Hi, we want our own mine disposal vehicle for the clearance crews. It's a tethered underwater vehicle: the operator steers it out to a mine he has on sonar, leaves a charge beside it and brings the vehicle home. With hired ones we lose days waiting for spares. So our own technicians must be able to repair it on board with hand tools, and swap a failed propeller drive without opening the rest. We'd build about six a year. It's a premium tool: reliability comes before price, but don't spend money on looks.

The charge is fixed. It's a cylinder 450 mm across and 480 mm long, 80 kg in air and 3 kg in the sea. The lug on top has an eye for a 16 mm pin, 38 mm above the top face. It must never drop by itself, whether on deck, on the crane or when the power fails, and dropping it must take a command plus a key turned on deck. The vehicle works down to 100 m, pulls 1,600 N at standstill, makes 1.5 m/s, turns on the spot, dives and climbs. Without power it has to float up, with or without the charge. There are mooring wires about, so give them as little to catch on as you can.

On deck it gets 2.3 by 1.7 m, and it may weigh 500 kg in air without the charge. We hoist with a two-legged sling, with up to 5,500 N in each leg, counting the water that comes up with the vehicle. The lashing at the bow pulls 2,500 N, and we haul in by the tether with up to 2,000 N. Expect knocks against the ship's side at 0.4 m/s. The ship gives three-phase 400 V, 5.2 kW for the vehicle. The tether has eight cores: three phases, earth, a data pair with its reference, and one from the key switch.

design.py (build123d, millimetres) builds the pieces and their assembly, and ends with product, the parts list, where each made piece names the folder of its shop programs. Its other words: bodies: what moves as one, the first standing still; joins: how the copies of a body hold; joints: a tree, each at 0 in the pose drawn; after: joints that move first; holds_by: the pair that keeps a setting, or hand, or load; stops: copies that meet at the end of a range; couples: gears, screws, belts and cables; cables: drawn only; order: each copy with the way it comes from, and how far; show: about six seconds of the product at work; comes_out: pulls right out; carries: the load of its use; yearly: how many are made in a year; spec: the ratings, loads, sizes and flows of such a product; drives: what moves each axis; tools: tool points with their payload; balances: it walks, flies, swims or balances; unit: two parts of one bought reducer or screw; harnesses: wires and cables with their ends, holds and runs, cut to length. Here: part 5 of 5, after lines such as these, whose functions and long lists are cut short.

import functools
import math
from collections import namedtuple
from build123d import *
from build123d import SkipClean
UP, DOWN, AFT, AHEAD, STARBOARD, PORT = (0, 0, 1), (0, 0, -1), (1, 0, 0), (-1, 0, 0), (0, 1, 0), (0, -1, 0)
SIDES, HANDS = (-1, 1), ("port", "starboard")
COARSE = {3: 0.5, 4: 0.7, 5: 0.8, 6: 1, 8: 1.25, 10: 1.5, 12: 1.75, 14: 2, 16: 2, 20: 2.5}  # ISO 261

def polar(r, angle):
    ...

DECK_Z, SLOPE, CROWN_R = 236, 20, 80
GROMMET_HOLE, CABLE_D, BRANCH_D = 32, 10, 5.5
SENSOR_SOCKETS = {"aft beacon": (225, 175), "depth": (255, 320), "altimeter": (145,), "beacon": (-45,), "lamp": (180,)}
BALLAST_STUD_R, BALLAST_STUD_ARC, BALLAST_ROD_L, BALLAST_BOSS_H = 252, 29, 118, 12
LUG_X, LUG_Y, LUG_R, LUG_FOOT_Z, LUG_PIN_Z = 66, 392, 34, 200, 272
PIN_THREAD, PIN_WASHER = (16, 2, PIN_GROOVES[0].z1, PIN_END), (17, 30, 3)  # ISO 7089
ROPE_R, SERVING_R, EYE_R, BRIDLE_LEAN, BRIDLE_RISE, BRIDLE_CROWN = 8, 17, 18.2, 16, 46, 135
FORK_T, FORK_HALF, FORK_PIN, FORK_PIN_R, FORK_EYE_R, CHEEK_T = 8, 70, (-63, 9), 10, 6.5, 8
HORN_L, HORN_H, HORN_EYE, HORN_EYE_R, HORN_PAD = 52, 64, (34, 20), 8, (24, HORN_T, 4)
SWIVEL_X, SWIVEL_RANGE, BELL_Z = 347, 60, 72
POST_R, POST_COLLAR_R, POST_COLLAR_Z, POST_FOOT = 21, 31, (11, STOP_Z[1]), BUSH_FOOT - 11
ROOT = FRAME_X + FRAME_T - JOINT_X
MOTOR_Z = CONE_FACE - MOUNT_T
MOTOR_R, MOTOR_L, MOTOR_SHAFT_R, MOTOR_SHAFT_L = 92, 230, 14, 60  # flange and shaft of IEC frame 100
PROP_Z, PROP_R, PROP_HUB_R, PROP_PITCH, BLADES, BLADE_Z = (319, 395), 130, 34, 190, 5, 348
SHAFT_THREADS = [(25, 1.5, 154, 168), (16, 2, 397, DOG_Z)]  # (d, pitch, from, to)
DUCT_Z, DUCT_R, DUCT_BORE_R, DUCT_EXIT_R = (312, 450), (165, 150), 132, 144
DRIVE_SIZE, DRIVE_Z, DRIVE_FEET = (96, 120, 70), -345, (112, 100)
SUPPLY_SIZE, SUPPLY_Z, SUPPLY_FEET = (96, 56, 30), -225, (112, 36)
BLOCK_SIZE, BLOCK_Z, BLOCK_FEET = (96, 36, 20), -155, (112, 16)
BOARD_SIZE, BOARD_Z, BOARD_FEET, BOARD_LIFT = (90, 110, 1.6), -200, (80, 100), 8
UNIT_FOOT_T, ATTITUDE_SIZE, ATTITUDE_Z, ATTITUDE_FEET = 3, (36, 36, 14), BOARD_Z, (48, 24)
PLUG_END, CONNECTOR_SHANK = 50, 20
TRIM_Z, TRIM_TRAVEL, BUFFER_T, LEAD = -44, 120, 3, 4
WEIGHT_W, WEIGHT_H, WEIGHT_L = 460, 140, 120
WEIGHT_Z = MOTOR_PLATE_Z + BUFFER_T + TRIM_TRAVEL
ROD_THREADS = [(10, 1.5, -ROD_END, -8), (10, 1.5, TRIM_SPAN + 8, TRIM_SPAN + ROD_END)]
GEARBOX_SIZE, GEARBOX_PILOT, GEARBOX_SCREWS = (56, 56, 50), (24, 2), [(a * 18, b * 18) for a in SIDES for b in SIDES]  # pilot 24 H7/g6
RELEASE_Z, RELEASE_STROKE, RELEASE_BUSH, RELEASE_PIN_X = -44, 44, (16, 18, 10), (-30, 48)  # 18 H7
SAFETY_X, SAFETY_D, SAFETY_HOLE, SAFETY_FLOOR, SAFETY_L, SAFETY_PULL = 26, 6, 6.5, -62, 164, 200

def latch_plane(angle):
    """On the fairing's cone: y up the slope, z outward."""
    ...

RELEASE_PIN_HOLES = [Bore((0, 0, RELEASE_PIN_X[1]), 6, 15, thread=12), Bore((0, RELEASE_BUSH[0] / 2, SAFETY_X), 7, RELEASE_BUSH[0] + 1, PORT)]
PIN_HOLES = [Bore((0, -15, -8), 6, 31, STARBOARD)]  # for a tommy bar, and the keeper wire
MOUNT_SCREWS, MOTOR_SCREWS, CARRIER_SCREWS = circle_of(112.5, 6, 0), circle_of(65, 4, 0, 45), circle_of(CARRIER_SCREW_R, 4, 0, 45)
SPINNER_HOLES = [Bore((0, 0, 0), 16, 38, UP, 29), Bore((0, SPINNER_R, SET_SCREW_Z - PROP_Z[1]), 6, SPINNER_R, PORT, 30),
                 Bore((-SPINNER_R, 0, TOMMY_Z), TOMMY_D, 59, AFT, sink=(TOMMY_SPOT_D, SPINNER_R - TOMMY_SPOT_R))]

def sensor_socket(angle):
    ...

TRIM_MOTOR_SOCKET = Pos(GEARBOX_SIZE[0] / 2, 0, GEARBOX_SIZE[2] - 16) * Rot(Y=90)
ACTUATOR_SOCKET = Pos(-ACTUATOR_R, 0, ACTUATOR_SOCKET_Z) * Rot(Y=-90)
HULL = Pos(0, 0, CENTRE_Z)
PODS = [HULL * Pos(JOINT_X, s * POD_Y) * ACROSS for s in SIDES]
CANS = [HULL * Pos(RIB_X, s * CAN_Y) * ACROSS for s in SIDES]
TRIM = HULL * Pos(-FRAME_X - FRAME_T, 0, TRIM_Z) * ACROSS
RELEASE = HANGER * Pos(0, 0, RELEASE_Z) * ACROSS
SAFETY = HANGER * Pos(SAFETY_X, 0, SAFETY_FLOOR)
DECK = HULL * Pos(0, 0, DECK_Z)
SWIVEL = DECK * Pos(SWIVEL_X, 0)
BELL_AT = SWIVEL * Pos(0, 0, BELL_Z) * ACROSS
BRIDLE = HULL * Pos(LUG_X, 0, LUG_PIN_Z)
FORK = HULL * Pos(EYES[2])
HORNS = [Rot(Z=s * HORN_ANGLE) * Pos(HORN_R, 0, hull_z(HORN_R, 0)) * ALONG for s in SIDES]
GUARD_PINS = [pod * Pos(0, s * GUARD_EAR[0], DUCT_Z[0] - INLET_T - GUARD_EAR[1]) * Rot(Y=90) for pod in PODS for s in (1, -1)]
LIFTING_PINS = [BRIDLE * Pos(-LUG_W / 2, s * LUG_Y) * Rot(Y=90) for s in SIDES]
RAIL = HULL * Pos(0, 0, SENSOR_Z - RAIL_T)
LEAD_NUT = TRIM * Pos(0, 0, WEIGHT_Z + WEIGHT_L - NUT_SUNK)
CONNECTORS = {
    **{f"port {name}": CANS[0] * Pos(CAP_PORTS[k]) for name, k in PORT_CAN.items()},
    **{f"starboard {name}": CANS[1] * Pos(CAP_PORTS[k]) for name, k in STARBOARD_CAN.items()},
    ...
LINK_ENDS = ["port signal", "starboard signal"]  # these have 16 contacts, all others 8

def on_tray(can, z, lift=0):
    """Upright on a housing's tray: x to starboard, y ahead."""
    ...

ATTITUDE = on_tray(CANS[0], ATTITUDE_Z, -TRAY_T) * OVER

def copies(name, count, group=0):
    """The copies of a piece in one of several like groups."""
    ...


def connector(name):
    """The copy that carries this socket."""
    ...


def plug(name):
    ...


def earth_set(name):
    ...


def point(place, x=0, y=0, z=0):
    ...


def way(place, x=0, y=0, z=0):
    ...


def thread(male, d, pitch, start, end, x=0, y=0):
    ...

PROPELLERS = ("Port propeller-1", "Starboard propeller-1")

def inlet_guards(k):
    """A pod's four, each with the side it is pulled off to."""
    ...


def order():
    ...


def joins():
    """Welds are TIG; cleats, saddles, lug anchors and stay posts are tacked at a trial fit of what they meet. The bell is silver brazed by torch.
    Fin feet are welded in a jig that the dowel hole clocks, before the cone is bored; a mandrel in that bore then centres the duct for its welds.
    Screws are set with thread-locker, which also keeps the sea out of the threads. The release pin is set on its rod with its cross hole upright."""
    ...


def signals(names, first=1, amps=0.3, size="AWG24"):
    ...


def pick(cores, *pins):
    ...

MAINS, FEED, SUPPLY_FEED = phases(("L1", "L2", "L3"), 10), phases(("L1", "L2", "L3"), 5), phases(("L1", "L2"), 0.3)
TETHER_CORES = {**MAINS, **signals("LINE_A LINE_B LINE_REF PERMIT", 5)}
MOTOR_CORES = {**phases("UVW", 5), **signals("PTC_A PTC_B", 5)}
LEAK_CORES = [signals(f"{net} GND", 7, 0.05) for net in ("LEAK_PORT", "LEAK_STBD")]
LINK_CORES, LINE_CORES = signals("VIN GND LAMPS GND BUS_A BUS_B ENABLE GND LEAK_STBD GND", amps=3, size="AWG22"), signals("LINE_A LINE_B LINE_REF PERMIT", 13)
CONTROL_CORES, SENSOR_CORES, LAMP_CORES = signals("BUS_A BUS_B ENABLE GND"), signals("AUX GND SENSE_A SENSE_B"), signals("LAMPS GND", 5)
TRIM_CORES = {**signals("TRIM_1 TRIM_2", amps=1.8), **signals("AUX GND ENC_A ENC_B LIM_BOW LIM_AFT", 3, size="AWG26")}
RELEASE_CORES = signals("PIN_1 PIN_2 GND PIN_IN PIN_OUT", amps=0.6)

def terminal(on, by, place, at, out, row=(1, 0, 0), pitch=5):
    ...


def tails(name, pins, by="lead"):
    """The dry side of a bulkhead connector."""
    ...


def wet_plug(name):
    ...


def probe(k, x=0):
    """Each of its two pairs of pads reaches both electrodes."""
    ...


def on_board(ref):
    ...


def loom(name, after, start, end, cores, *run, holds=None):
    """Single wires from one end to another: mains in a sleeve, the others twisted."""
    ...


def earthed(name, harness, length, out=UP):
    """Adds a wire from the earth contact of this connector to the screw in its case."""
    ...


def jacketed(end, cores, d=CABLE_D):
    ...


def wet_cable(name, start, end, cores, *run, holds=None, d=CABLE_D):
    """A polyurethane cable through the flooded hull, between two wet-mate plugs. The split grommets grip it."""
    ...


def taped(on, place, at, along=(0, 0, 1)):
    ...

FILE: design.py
def bow_cable():
    """To the beacon, with a moulded branch to the port lamp."""
    fork = {"fork": {"at": point(HULL, -95, -250, 190), "along": (-0.96, 0.28, 0)}}
    cable = wet_cable("Bow cable", "port bow", "beacon", SENSOR_CORES, 340, (150, -380, 110), "bow rib -1", 175, "fork", 210, "bow frame", 275, (-370, -112, 118), holds=fork)
    cable["ends"]["lamp"] = wet_plug("lamp 1")
    cable["runs"].append(["fork", 210, point(HULL, -205, -280, 175), "lamp"])
    return {**cable, "cables": [jacketed("b", SENSOR_CORES, BRANCH_D), jacketed("lamp", LAMP_CORES, CABLE_D - BRANCH_D)]}


def depth_cable():
    """To the sensors on the keel, with a moulded branch to the port pod's leak probe."""
    fork = {"fork": {"at": point(HULL, 140, -488, -35), "along": (0.9, 0.35, 0.26)}}
    cable = wet_cable("Depth cable", "port depth", "aft beacon in", SENSOR_CORES, 29, "fork", 245, "stern -1", 385, (345, -220, 100), holds=fork)
    cable["ends"]["probe"] = wet_plug("port probe")
    cable["runs"].append(["fork", 210, point(HULL, 175, -470, 20), point(HULL, 150, -510, 70), "probe"])
    return {**cable, "cables": [jacketed("b", SENSOR_CORES, BRANCH_D), jacketed("probe", LEAK_CORES[0], CABLE_D - BRANCH_D)]}


def hull_cables():
    def on_foam(x):
        return taped("Rail foam-1", RAIL, (x, -130, CABLE_D / 2), (1, 0, 0))

    return [
        wet_cable("Tether jumper", "post", "starboard tether", TETHER_CORES, 830, (350, 10, -30), (350, 85, -105), (365, 170, -30), (360, 270, 70), "stern 1", 230),  # its bight lets the shell be lifted
        wet_cable("Power link", "starboard power", "port power", FEED, 315, "power 1", 210, "power gusset 1", 245, "power gusset -1", 210, "power -1", 315),
        wet_cable("Signal link", *LINK_ENDS[::-1], LINK_CORES | LINE_CORES, 295, "signal 1", 260, "signal gusset 1", 245, "signal gusset -1", 260, "signal -1", 295),
        *[wet_cable(f"{hand.capitalize()} motor jumper", f"{hand} motor", f"{hand} pod", MOTOR_CORES, 540, (212, s * 625, 0), (155, s * 685, -20), (92, s * 615, -42))
          for hand, s in zip(HANDS, SIDES)],  # a full turn, so that either plug pulls straight off
        wet_cable("Trim cable", "port trim", "trim", TRIM_CORES, 405, (185, -420, 60), "trim rib -1", 395, (-70, -272, 160), (-170, -190, 150), "trim frame", 195, "tie 1", 145, "tie 2", 255,
                  (-670, -150, 30), holds={"tie 1": on_foam(-420), "tie 2": on_foam(-560)}),  # bonded saddles
        wet_cable("Release cable", "port release", "release", RELEASE_CORES, 365, (165, -380, 80), "release rib -1", 99, "trunk", 235),
        wet_cable("Leak cable", "starboard leak", "starboard probe", LEAK_CORES[1], 120, d=CABLE_D - BRANCH_D),
        wet_cable("Keel cable", "aft beacon out", "depth in", SENSOR_CORES, 390, (385, -40, 50), (320, -135, -70), d=BRANCH_D),
        wet_cable("Altimeter cable", "depth out", "altimeter", SENSOR_CORES, 180, (410, -100, -115), d=BRANCH_D),
        wet_cable("Lamp cable", "starboard lamp", "lamp 2", LAMP_CORES, 395, (160, 380, 110), "bow rib 1", 385, (-95, 248, 190), (-205, 275, 175)),
        depth_cable(), bow_cable()]


def housing_looms():
    def drive(k, x, z):
        return terminal(f"Motor drive-{k + 1}", "spring", on_tray(CANS[k], DRIVE_Z), (x, -DRIVE_SIZE[1] / 2, z), (0, -1, 0))

    def block(x, top=False):
        at, out = ((x, 8, BLOCK_SIZE[2]), (0, 0, 1)) if top else ((x, -BLOCK_SIZE[1] / 2, 12), (0, -1, 0))
        return terminal("Distribution block-1", "spring", on_tray(CANS[1], BLOCK_Z), at, out)

    def supply(x, y):
        return terminal("Power supply-1", "spring", on_tray(CANS[1], SUPPLY_Z), (x, y, SUPPLY_SIZE[2]), (0, 0, 1))

    two_phases = {**block(-8, True), "pins": {str(pole): block(-8 + 5 * (pole - 2.5), True)["at"] for pole in SUPPLY_FEED}}  # the L3 terminal stays empty
    attitude = terminal("Attitude sensor-1", "lead", ATTITUDE, (0, ATTITUDE_SIZE[1] / 2, ATTITUDE_SIZE[2] / 2), (0, 1, 0), pitch=2)
    port, starboard = "Unit screw-4", "Unit screw-12"
    return [
        earthed("starboard tether", loom("Mains in", starboard, tails("starboard tether", MAINS), block(-30), MAINS, 125), 90, PORT),
        loom("Tether line", starboard, tails("starboard tether", (5, 6, 7, 8)), tails("starboard signal", LINE_CORES, "solder"), LINE_CORES, 130, point(CANS[1], -10, 15, -60)),
        loom("Mains out", starboard, tails("starboard power", FEED), block(0), FEED, 140),
        loom("Starboard drive feed", starboard, block(-32, True), drive(1, -32, 50), FEED, 140, point(CANS[1], -32, 30, -210)),
        loom("Supply feed", starboard, two_phases, supply(-8, -10), SUPPLY_FEED, 95, point(CANS[1], -8, 32, -190)),
        loom("Supply out", starboard, tails("starboard signal", (1, 2)), supply(20, -20), pick(LINK_CORES, 1, 2), 220),
        loom("Starboard drive control", starboard, tails("starboard signal", (5, 6, 7, 8)), drive(1, 0, 64), CONTROL_CORES, 275, point(CANS[1], 8, 50, -200)),
        loom("Starboard drive out", starboard, tails("starboard motor", MOTOR_CORES), drive(1, 30, 50), MOTOR_CORES, 275),
        loom("Lamp tails", starboard, tails("starboard signal", (3, 4)), tails("starboard lamp", LAMP_CORES, "solder"), LAMP_CORES, 145, point(CANS[1], 0, 0, -62)),
        loom("Starboard leak probe", starboard, tails("starboard signal", (9, 10)), probe(1, 4), LEAK_CORES[1], 170, point(CANS[1], 10, -15, -70)),
        loom("Starboard leak link", starboard, tails("starboard leak", LEAK_CORES[1]), probe(1, -4), LEAK_CORES[1], 115, point(CANS[1], -4, -36, -62)),
        loom("Port leak link", port, tails("port depth", LEAK_CORES[0]), probe(0, 4), LEAK_CORES[0], 85, point(CANS[0], 14, -54, -58)),
        earthed("port power", loom("Port drive feed", port, tails("port power", FEED), drive(0, -32, 50), FEED, 280), 45, STARBOARD),
        loom("Port drive out", port, tails("port motor", MOTOR_CORES), drive(0, 30, 50), MOTOR_CORES, 305, point(CANS[0], -10, 55, -160)),
        loom("Port drive control", port, on_board("J2"), drive(0, 0, 64), CONTROL_CORES, 75),
        loom("Link tails", port, tails("port signal", LINK_CORES), on_board("J1"), LINK_CORES, 180),
        loom("Line tails", port, tails("port signal", LINE_CORES), on_board("J9"), LINE_CORES, 225),
        loom("Release tails", port, tails("port release", RELEASE_CORES), on_board("J10"), RELEASE_CORES, 175),
        loom("Trim tails", port, tails("port trim", TRIM_CORES), on_board("J3"), TRIM_CORES, 160),
        loom("Depth tails", port, tails("port depth", SENSOR_CORES), on_board("J4"), SENSOR_CORES, 160),
        loom("Bow tails", port, tails("port bow", SENSOR_CORES | LAMP_CORES), on_board("J5"), SENSOR_CORES | LAMP_CORES, 175),
        loom("Attitude leads", port, attitude, on_board("J6"), signals("+5V GND SDA SCL"), 135, point(CANS[0], 2, -20, -112)),
        loom("Port leak probe", port, on_board("J7"), probe(0, -4), LEAK_CORES[0], 170, point(CANS[0], 14, 5, -110))]


def harnesses():
    motors = [loom(f"{hand.capitalize()} motor leads", f"@{hand} barrel", tails(f"{hand} pod", MOTOR_CORES), terminal(f"Motor-{k + 1}", "spring", pod, (0, -40, MOTOR_Z - MOTOR_L), (0, 0, -1)),
                   MOTOR_CORES, 1050, *[point(pod, *polar(75, a), ROOT + 80 + a / 3.5) for a in range(0, 720, 90)])
              for k, (hand, pod) in enumerate(zip(HANDS, PODS))]  # two turns of slack reach 450 out of the barrel
    probes = [loom(f"{hand.capitalize()} pod probe", f"@{hand} barrel", tails(f"{hand} probe", LEAK_CORES[k]), probe(k + 2), LEAK_CORES[k], 285, point(PODS[k], 70, -40, ROOT + 45))
              for k, hand in enumerate(HANDS)]
    swivel = loom("Swivel wires", connector("post"), tails("post", TETHER_CORES), tails("bell", TETHER_CORES, "solder"), TETHER_CORES, 200, point(SWIVEL, -2, 0, 50), point(BELL_AT, z=30))
    return [*hull_cables(), *housing_looms(), *probes, *[earthed(f"{hand} pod", leads, 50, DOWN) for hand, leads in zip(HANDS, motors)], earthed("bell", swivel, 50, (0, 0.6, 0.8))]


# ---- Materials and bought parts
YELLOW = "#f0b400 paint"
SHEET, BAR, CASTING, STAINLESS, BRONZE, RUBBER = "aluminium 5052-H32", "aluminium 6061-T6", "aluminium A356", "stainless steel 316", "phosphor bronze", "rubber EPDM"
MADE = [
    (CASTING, YELLOW, ["Upper shell", "Lower shell", "Tail cone"]),
    (SHEET, YELLOW, ["Belly collar", "Trunk", "Trunk flange", "Bow frame", "Aft frame", "Side rib", "Keel rib", "Gusset", "Front saddle", "Rear saddle", "Rim cleat",
                     "Coaming", "Fairing", "Scallop", "Catch", "Horn", "Fin", "Pod ear", "Shoulder rib", "Shoulder frame"]),
    (SHEET, "anodised aluminium", ["Deck shim", "Tray", "Beacon rail"]),
    (BAR, YELLOW, ["Lug anchor", "Lifting lug", "Deck boss", "Marker guard", "Swivel socket", "Barrel", "Pod bulkhead", "Joint ring", "Band half", "Seal carrier", "Duct", "Duct liner", "Fin foot",
                   "Stay post", "Ballast boss"]),
    (BAR, "anodised aluminium", ["Motor mount", "Housing tube", "Connector cap", "Blank cap", "Trim plate", "Drive cradle", "Hanger", "Lamp arm", "Cover seat"]),
    (STAINLESS, "stainless steel", ["Lifting pin", "Release pin", "Line stud", "Propeller shaft", "Bearing spacer", "Spinner nut", "Guide rod", "Screw sleeve", "Thrust washer",
                                    "Thrust collar", "Safety pin"]),
    (STAINLESS, YELLOW, ["Bow fork", "Fork cheek", "Fork pin", "Ballast plate", "Trimming plate", "Trim weight"]),
    (BRONZE, YELLOW, ["Swivel post", "Bell", "Bell cap"]),
    (CASTING, "dark grey paint", ["Port propeller", "Starboard propeller"]),
    (RUBBER, "black rubber", ["Side fender", "Bow fender", "Cover pad", "Bumper rim", "Bumper cheek", "Fork pad", "Horn pad", "Outlet guard"]),
    ("PTFE", "white plastic", ["Bay pad", "Mouth pad"]),
    ("phenolic laminate", "#6b4423 plastic", ["Journal bush"]),
    ("foam", "#d9d2b0 plastic", ["Bow foam left", "Bow foam right", "Wing foam", "Nose foam", "Quarter foam", "Wedge foam left", "Wedge foam right", "Side foam", "Rim foam", "Corner foam",
                                 "Filler foam", "Bilge foam", "Brow foam", "Rail foam", "Cheek foam", "Trunk foam", "Bay foam"]),
    ("foam", "black rubber", ["Crown foam"]),
    ("PA12", YELLOW, ["Bow cover"]),
    ("PA12", "#6b655f plastic", ["Left inlet guard", "Right inlet guard"]),
    ("acetal (POM)", "#f0b400 plastic", ["Dome"]),
    ("acetal (POM)", "black plastic", ["Swivel bush"]),
    ("FR4", "green", ["Control board"])]
STANDARD = {  # all fasteners are stainless, A4
    "ISO4762 M4x8": ["Unit screw", "Earth screw"], "ISO4762 M4x12": ["Tray screw"], "ISO4762 M4x16": ["Drive screw", "Trim motor screw", "Actuator screw"],
    "ISO4762 M4x25": ["Cap screw"], "ISO4762 M4x35": ["Bell screw"], "ISO4762 M5x20": ["Lamp arm screw"], "ISO4762 M8x30": ["Deck screw"],
    "ISO4762 M5x16": ["Lead nut screw", "Rail screw"], "ISO4762 M5x40": ["Band screw"], "ISO4762 M6x16": ["Anode screw", "Housing screw"], "ISO4762 M6x20": ["Carrier screw"],
    "ISO4762 M6x25": ["Mount screw"], "ISO4762 M6x60": ["Saddle screw"], "ISO4762 M6x50": ["Dome screw", "Cover screw"], "ISO4762 M8x25": ["Motor screw", "Seat screw"],
    "ISO4762 M10x20": ["Pod bolt"], "ISO4762 M10x25": ["Stay screw"], f"ROD M10x{BALLAST_ROD_L}": ["Ballast stud"], "ISO4762 M14x45": ["Lug screw"], "ISO2338 4x12": ["Tail dowel"],
    "ISO4026 M6x20": ["Spinner set screw"], "ISO7089 M8": ["Deck washer"], "ISO7089 M16": ["Lifting pin washer"], "ISO10642 M6x20": ["Rim screw"], "ISO10642 M8x25": ["Hanger screw"],
    "ISO7380 M3x6": ["Board screw"], "ISO7380 M4x12": ["Stud screw"], "ISO10642 M4x10": ["Bay pad screw"], "ISO10642 M3x16": ["Mouth screw"],
    "ISO7089 M3": ["Mouth washer"], "ISO7089 M10": ["Ballast washer"], "ISO10511 M3": ["Mouth nut"], "ISO2338 4x24": ["Collar pin"],
    "ISO10511 M4": ["Stud nut"], "ISO7040 M10": ["Rod nut", "Ballast nut"], "ISO7040 M16": ["Lifting pin nut"],
    "BEARING 6005": ["Radial bearing inner", "Radial bearing outer"]}


def unit(name, material, finish, grams, *threads):
    return {"bought": name, "material": material, "finish": finish, "grams": grams, **({"threads": list(threads)} if threads else {})}


def nose_thread(socket):
    return {"male": True, "d": 15, "pitch": 1, "from": point(socket, z=10), "to": point(socket, z=24)}


def sensor_threads(kind):
    return [thread(True, 5, 0.8, 0, -8), *[nose_thread(sensor_socket(angle)) for angle in SENSOR_SOCKETS[kind]]]


MOTOR = "permanent-magnet motor, IEC B14 flange 130, without fan, 2.2 kW S2, 1500 rpm, 400 V 5 A, with thermistor and end terminals"
GEAR_MOTOR = "oil-filled subsea worm gear motor 24 V 1.8 A, 30:1, 150 rpm, 1.5 N m, 30 bar, with Hall encoder, geared limit switches and wet-mate socket"
LINEAR_ACTUATOR = "subsea linear actuator 24 V 0.6 A, stroke 44, 600 N, 6 mm/s, self-locking, 30 bar, with end switches and wet-mate socket"
COUPLING = "jaw coupling size 28, 95 N m, keyed bores 28 and 20, with set screws"
BRIDLE_SET = "wire rope sling 16 mm with two eyes on solid thimbles, served legs and hook keeper"
FACE_SEAL = "mechanical face seal 25 mm, carbon on ceramic, 12 bar"
LEAD_SET = "lead screw Tr16x4, stainless A4, with machined ends and flanged polymer nut for sea water"

THRUST = "angular contact ball bearing 7205 B, 25 x 52 x 15, universally matched"
CONTACTS = ("8 contacts, 600 V 15 A, 70 bar", "16 contacts, 300 V 5 A, 70 bar")
BOUGHT = {
    "Motor": unit(MOTOR, "aluminium", "grey paint", 10400, *[thread(False, 8, 1.25, 0, -16, x, y) for x, y, _ in MOTOR_SCREWS]),
    "Motor shaft": unit(MOTOR, "steel", "steel", 1600),
    "Coupling motor hub": unit(COUPLING, "aluminium", "aluminium", 280), "Coupling shaft hub": unit(COUPLING, "aluminium", "aluminium", 300),
    "Coupling spider": unit(COUPLING, "polyurethane", "orange plastic", 35),
    "Thrust bearing inner": unit(THRUST, "steel", "steel", 40), "Thrust bearing outer": unit(THRUST, "steel", "steel", 90),
    "Locknut": unit("bearing locknut KMK5 M25x1.5, with its own locking screw", "steel", "steel", 35, thread(False, 25, 1.5, 0, 9)),
    "Key": unit("parallel key DIN6885 A 6x6x28", STAINLESS, "stainless steel", 8),
    "Lip seal": unit("rotary shaft seal 25 x 32 x 7, nbr, pressure type for 10 bar", "rubber", "black rubber", 5),
    "Face seal seat": unit(FACE_SEAL, "ceramic", "white", 12), "Face seal head": unit(FACE_SEAL, STAINLESS, "stainless steel", 70),
    **{f"Face seal {part}": unit(FACE_SEAL, "rubber NBR", "black rubber", 4) for part in ("cup", "bellows")},
    "Pod O-ring": {"bought": "ORING 240.67x5.33"}, "Housing O-ring": {"bought": "ORING 153x4"}, "Carrier O-ring": {"bought": "ORING 65x3"}, "Bell O-ring": {"bought": "ORING 55x3"},
    "Fin rivet": {"bought": "RIVET 4x16", "finish": YELLOW}, "Latch rivet": {"bought": "RIVET 3x3.7", "finish": YELLOW}, "Buffer": {"bought": "FOOT 10x3"},
    "Test plug": unit("screw plug DIN906 M20x1.5", STAINLESS, "blackened steel", 19, thread(True, 20, 1.5, 0, -10)),
    **{name: unit("screw plug DIN906 M8x1", STAINLESS, finish, 3, thread(True, 8, 1, 0, -8)) for name, finish in (("Oil plug", "stainless steel"), ("Purge plug", "blackened steel"))},
    "Potting plug": unit("screw plug DIN906 M10x1", STAINLESS, "stainless steel", 4, thread(True, 10, 1, 0, -8)),
    **{name: unit("screw plug DIN906 M20x1.5", STAINLESS, "stainless steel", 19, thread(True, 20, 1.5, 0, -10)) for name in ("Deck plug", "Spare port plug")},
    "Anode": unit("zinc disc anode 40 x 14", "zinc", "zinc", 100),
    **{name: unit("eye bolt DIN580 M12, 340 kg, stainless A4", STAINLESS, finish, 180, thread(True, 12, 1.75, 0, -20.5))
       for name, finish in (("Tie-down eye", YELLOW), ("Bow eye", "stainless steel"))},
    "Latch": unit("toggle latch clip 60 x 22, wire bail, stainless, 500 N", STAINLESS, YELLOW, 22),
    "Guard pin": unit("detent pin 5 x 20 with knob, stainless", STAINLESS, "stainless steel", 11),
    "Bridle rope": unit(BRIDLE_SET, STAINLESS, "stainless steel", 1560),
    "Port serving": unit(BRIDLE_SET, "PVC", "#b5301e plastic", 250), "Starboard serving": unit(BRIDLE_SET, "PVC", "#143d28 plastic", 250),
    "Earth lock washer": unit("serrated lock washer DIN6798 A4.3", "stainless spring steel 301", "stainless steel", 0.2),
    "Swivel circlip": unit("external circlip DIN471 34x1.5, stainless", "stainless spring steel 301", "stainless steel", 4),
    **{name: unit(f"wet-mate bulkhead connector M20x1.5, {rating}, insulating body, with face seal and leads", "glass-fibre epoxy", "black plastic", 45,
                  thread(True, 20, 1.5, 0, -CONNECTOR_SHANK), nose_thread(Pos())) for name, rating in zip(("Connector", "Link connector"), CONTACTS)},
    **{name: unit(f"wet-mate cable plug, {rating}, with locking sleeve", "acetal", "black plastic", 35, thread(False, 15, 1, 11, 24)) for name, rating in zip(("Cable plug", "Link plug"), CONTACTS)},
    "Dust cap": unit("protective cap for a wet-mate connector", "acetal", "#f0b400 plastic", 20, thread(False, 15, 1, 11, 24)),
    "Grommet": unit("split rubber grommet 32 x 10 x 8", "rubber", "black rubber", 8),
    "Branch grommet": unit("split rubber grommet 32 x 5.5 x 8", "rubber", "black rubber", 9),
    "Depth sensor": unit("depth sensor 0 to 20 bar, 24 V, RS-485, with wet-mate sockets in and out", STAINLESS, "stainless steel", 350, *sensor_threads("depth")),
    "Beacon": unit("acoustic tracking beacon, 30 bar, 24 V, RS-485, with wet-mate socket", "polyurethane", "black plastic", 250, *sensor_threads("beacon")),
    "Aft beacon": unit("acoustic tracking beacon, second channel, 30 bar, 24 V, RS-485, with wet-mate sockets in and out", "polyurethane", "black plastic", 260, *sensor_threads("aft beacon")),
    "Altimeter": unit("echo sounder altimeter, 30 bar, 24 V, RS-485, with wet-mate socket", "polyurethane", "black plastic", 250, *sensor_threads("altimeter")),
    "Side lamp": unit("potted subsea LED lamp 24 V 2.4 W, 30 bar, with wet-mate socket", "polyurethane", "white plastic", 190, *sensor_threads("lamp")),
    "Leak probe": unit("leak probe, two gold electrodes, self-adhesive", "FR4", "green", 1),
    "Bearing shim": unit("peelable laminated shim 47.5 x 51.5 x 1, in layers of 0.05", STAINLESS, "stainless steel", 1),
    "Motor drive": unit("cold-plate frequency inverter 3 x 400 V 2.2 kW 5.8 A, RS-485, safe torque off, thermistor input", "aluminium", "dark grey plastic", 1100),
    "Power supply": unit("enclosed power supply 400 V AC to 24 V 100 W, fused", "aluminium", "aluminium", 260),
    "Distribution block": unit("distribution block, 4 poles x 4 push-in terminals, 690 V 24 A, PE bonded to its foot", "PA6", "grey plastic", 90),
    "Attitude sensor": unit("heading, pitch and roll module, 5 V, I2C", "aluminium", "orange paint", 30),
    "Standoff": unit("hexagon standoff M3x8, male-female", "brass", "brass", 2, thread(True, 3, 0.5, 0, -5), thread(False, 3, 0.5, BOARD_LIFT, 2)),
    "Trim motor": unit(GEAR_MOTOR, "aluminium", "anodised aluminium", 1100, nose_thread(TRIM_MOTOR_SOCKET), *[thread(False, 4, 0.7, 0, 11, *at) for at in GEARBOX_SCREWS]),
    "Trim motor shaft": unit(GEAR_MOTOR, STAINLESS, "stainless steel", 19),
    "Lead screw": unit(LEAD_SET, STAINLESS, "stainless steel", 470), "Lead nut": unit(LEAD_SET, "acetal", "black plastic", 25),
    "Slide bush": unit("polymer plain bush for sea water 20 x 23 x 30", "acetal", "black plastic", 4),
    "Release bush": unit("polymer plain bush for sea water 16 x 18 x 10", "acetal", "black plastic", 0.8),
    "Release actuator": unit(LINEAR_ACTUATOR, "aluminium", "anodised aluminium", 480, nose_thread(ACTUATOR_SOCKET)),
    "Release rod": unit(LINEAR_ACTUATOR, STAINLESS, "stainless steel", 60, thread(True, 6, 1, RELEASE_PIN_X[1], RELEASE_PIN_X[1] - 9))}


def rotor(k):
    return [PROPELLERS[k], *copies("Key", 2, k), *copies("Thrust bearing inner", 2, k),
            *[f"{name}-{k + 1}" for name in ("Motor shaft", "Coupling motor hub", "Coupling spider", "Coupling shaft hub", "Propeller shaft", "Locknut", "Radial bearing inner",
                                              "Face seal head", "Face seal bellows", "Spinner nut", "Spinner set screw")]]


# The guards shut the ducts on deck only: once their pins are drawn they only stick on the rubber disc, and are taken away before a dive.
GUARD_PULL, GUARD_PIN_PULL = 170, 30


def guard_joints(k):
    disc = f"Outlet guard-{k + 1}"
    slide = {"type": "slide", "on": "hull", "at": point(PODS[k], z=DUCT_Z[1]), "range": [0, GUARD_PULL]}
    pins = [{"name": f"{name.lower()} out", "moves": name.lower(), "axis": STARBOARD, "loose": True, **slide, "at": point(at), "range": [0, GUARD_PIN_PULL]}
            for name, at in zip(copies("Guard pin", 2, k), GUARD_PINS[2 * k:])]
    joints = [{"name": f"{name.lower()} off", "moves": name.lower(), "axis": side, "loose": True, "holds_by": [name, disc], "after": {pin["name"]: GUARD_PIN_PULL}, **slide}
              for (name, side), pin in zip(inlet_guards(k), 2 * pins)]
    return [*pins, *joints, {"name": f"{disc.lower()} off", "moves": disc.lower(), "axis": AFT, "loose": True, "after": {j["name"]: GUARD_PULL for j in joints}, **slide}]


GUARD_JOINTS = [*guard_joints(0), *guard_joints(1)]
PLANNED_THREADS = {"Propeller shaft": [thread(True, *t) for t in SHAFT_THREADS], "Spinner nut": [thread(False, 16, COARSE[16], 0, SPINNER_HOLES[0].thread)],
                   "Guide rod": [thread(True, *t) for t in ROD_THREADS], "Lifting pin": [thread(True, *PIN_THREAD)], "Ballast boss": [thread(False, 10, COARSE[10], 0, -BALLAST_BOSS_H)],
                   "Release pin": [thread(False, 6, COARSE[6], RELEASE_PIN_X[1], RELEASE_PIN_X[1] - RELEASE_PIN_HOLES[0].thread)]}
MOTOR_TORQUE, MOTOR_PEAK, MOTOR_RPM = 14, 22, 1500
PAYLOAD_KG, BOLLARD_THRUST, TETHER_PULL, LEG_PULL, LASHING_PULL = 80, 800, 2000, 5500, 2500  # the forces in N; the legs lift the store and the flood water too

product = {
    "name": "S-4 tethered mine disposal vehicle",
    "yearly": 6,
    "pieces": {
        **{name: {"folder": name.lower().replace(" ", "_"), "material": material, "finish": finish, **({"threads": PLANNED_THREADS[name]} if name in PLANNED_THREADS else {})}
           for material, finish, names in MADE for name in names},
        "Red marker": {"folder": "marker_lens", "material": "acrylic", "finish": "#a01818 plastic"},
        "Green marker": {"folder": "marker_lens", "material": "acrylic", "finish": "#187a38 plastic"},
        **{name: {"bought": standard, "finish": "stainless steel"} for standard, names in STANDARD.items() for name in names},
        **BOUGHT},
    "bodies": {
        "hull": ["Lower shell-1"],
        **{f"{hand} rotor": rotor(k) for k, hand in enumerate(HANDS)},
        "trim weight": ["Trim weight-1", "Lead nut-1", *copies("Lead nut screw", 2), *copies("Slide bush", 4)],
        "trim screw": ["Lead screw-1", "Trim motor shaft-1", *copies("Thrust collar", 2), *copies("Collar pin", 2)],
        "safety pin": ["Safety pin-1"],
        "release pin": ["Release pin-1", "Release rod-1"],
        "swivel": ["Swivel post-1", "Thrust washer-1", "Swivel circlip-1", "Bell-1", "Bell cap-1", "Bell O-ring-1", "Potting plug-1", "Dust cap-1", *copies("Bell screw", 4),
                   connector("bell"), *earth_set("bell"), connector("post"), plug("post")],
        **{j["moves"]: [j["moves"].capitalize()] for j in GUARD_JOINTS}},
    "joins": joins(),
    "joints": [
        *[{"name": f"{hand} propeller", "type": "hinge", "on": "hull", "moves": f"{hand} rotor", "at": point(pod, z=BLADE_Z), "axis": AFT} for hand, pod in zip(HANDS, PODS)],
        {"name": "trim", "type": "slide", "on": "hull", "moves": "trim weight", "at": point(TRIM, z=WEIGHT_Z + WEIGHT_L / 2), "axis": AFT, "range": [-TRIM_TRAVEL, TRIM_TRAVEL]},
        {"name": "trim screw", "type": "hinge", "on": "hull", "moves": "trim screw", "at": point(LEAD_NUT), "axis": AFT},
        {"name": "release", "type": "slide", "on": "hull", "moves": "release pin", "at": point(RELEASE), "axis": AFT, "range": [0, RELEASE_STROKE], "after": {"safety pin out": SAFETY_PULL}},
        {"name": "safety pin out", "type": "slide", "on": "hull", "moves": "safety pin", "at": point(SAFETY), "axis": UP, "range": [0, SAFETY_PULL], "comes_out": True},
        {"name": "tether swivel", "type": "hinge", "on": "hull", "moves": "swivel", "at": point(SWIVEL), "axis": UP, "range": [-SWIVEL_RANGE, SWIVEL_RANGE], "holds_by": "load"},
        *GUARD_JOINTS],
    "stops": [{"joint": "trim", "at": -TRIM_TRAVEL, "between": ["Trim weight-1", "Buffer-1"]}, {"joint": "trim", "at": TRIM_TRAVEL, "between": ["Trim weight-1", "Buffer-2"]},
              *[{"joint": "tether swivel", "at": s * SWIVEL_RANGE, "between": ["Swivel post-1", "Swivel socket-1"]} for s in SIDES]],
    "couples": [{"follows": "trim screw", "drive": "trim", "ratio": -360 / LEAD, "between": ["Lead screw-1", "Lead nut-1"], "unit": True}],
    "drives": [
        *[{"joint": f"{hand} propeller", "by": [f"Motor-{k + 1}", f"Motor shaft-{k + 1}"], "rated": MOTOR_TORQUE, "peak": MOTOR_PEAK, "speed": 6 * MOTOR_RPM} for k, hand in enumerate(HANDS)],
        {"joint": "trim", "by": ["Trim motor-1", "Trim motor shaft-1"], "rated": 500, "peak": 750, "speed": 10, "brake": True},
        {"joint": "release", "by": ["Release actuator-1", "Release rod-1"], "rated": 600, "peak": 800, "speed": 6}],
    "tools": [{"on": "Release pin-1", "at": point(RELEASE), "payload_kg": PAYLOAD_KG}],
    "carries": [{"on": ["Release pin-1"], "newtons": 10 * PAYLOAD_KG}],
    "balances": True,
    "harnesses": harnesses(),
    "cables": [
        *[{"d": 3, "finish": "black rubber",  # two thin lanyards from the swivel to each horn
           "through": [["swivel", point(SWIVEL, 0, s * POST_R, 34 + 4 * up), (0.3, s, 0)], ["hull", point(HULL * horn, HORN_EYE[0], HORN_EYE[1] + up * (HORN_EYE_R - 1.5)), way(horn, z=-s)]]}
          for s, horn in zip(SIDES, HORNS) for up in SIDES],
        *[{"d": 2, "finish": "stainless steel",  # keeper wires from the lifting pins to the side latches
           "through": [["hull", point(pin, 0, -s * 15, PIN_HOLES[0].at[2]), (0, -s, 0)], ["hull", point(DECK * latch_plane(s * 90).location, 0, -32, 7), (0, -s, 0)]]}
          for s, pin in zip(SIDES, LIFTING_PINS)]],
    "order": order(),
    "show": [
        *[{"move": {j["name"]: j["range"][1] for j in GUARD_JOINTS if word in j["name"]}, "seconds": 0.5} for word in ("pin", "inlet", "outlet")],
        {"move": {"safety pin out": SAFETY_PULL}, "seconds": 0.5},
        {"move": {"port propeller": 720, "starboard propeller": -720, "trim": -TRIM_TRAVEL}, "seconds": 1.5, "steady": True},
        {"move": {"port propeller": 1620, "starboard propeller": -900, "tether swivel": 55}, "seconds": 1.3, "steady": True},
        {"move": {"port propeller": 1800, "starboard propeller": -1800, "tether swivel": -55, "trim": 0}, "seconds": 1.5, "steady": True},
        {"move": {"release": RELEASE_STROKE}, "seconds": 0.8},
        {"move": {"port propeller": 2520, "starboard propeller": -2520, "tether swivel": 0, "trim": TRIM_TRAVEL}, "seconds": 1.3, "steady": True},
        {"move": {"port propeller": 2160, "starboard propeller": -2160, "trim": 0, "release": 0}, "seconds": 1}],
    "spec": {
        "grams": 420000,
        "volts": 400, "watts": 5200,
        "ip": 68,  # for 10 bar from outside
        "loads": [*[{"on": name, "newtons": BOLLARD_THRUST, "way": AHEAD} for name in PROPELLERS],
                  {"on": "Bell cap-1", "newtons": TETHER_PULL, "way": AFT, "at": point(CONNECTORS["bell"])},
                  {"on": "Fork pin-1", "newtons": LASHING_PULL, "way": way(Rot(Y=-SLOPE), x=-1), "at": point(FORK, FORK_PIN[0], 0, FORK_PIN[1])},
                  *[{"on": f"Lifting pin-{k + 1}", "newtons": LEG_PULL, "way": (0, *polar(1, 90 + s * (90 - BRIDLE_RISE))), "at": point(BRIDLE, y=s * LUG_Y)} for k, s in enumerate(SIDES)]]},
}
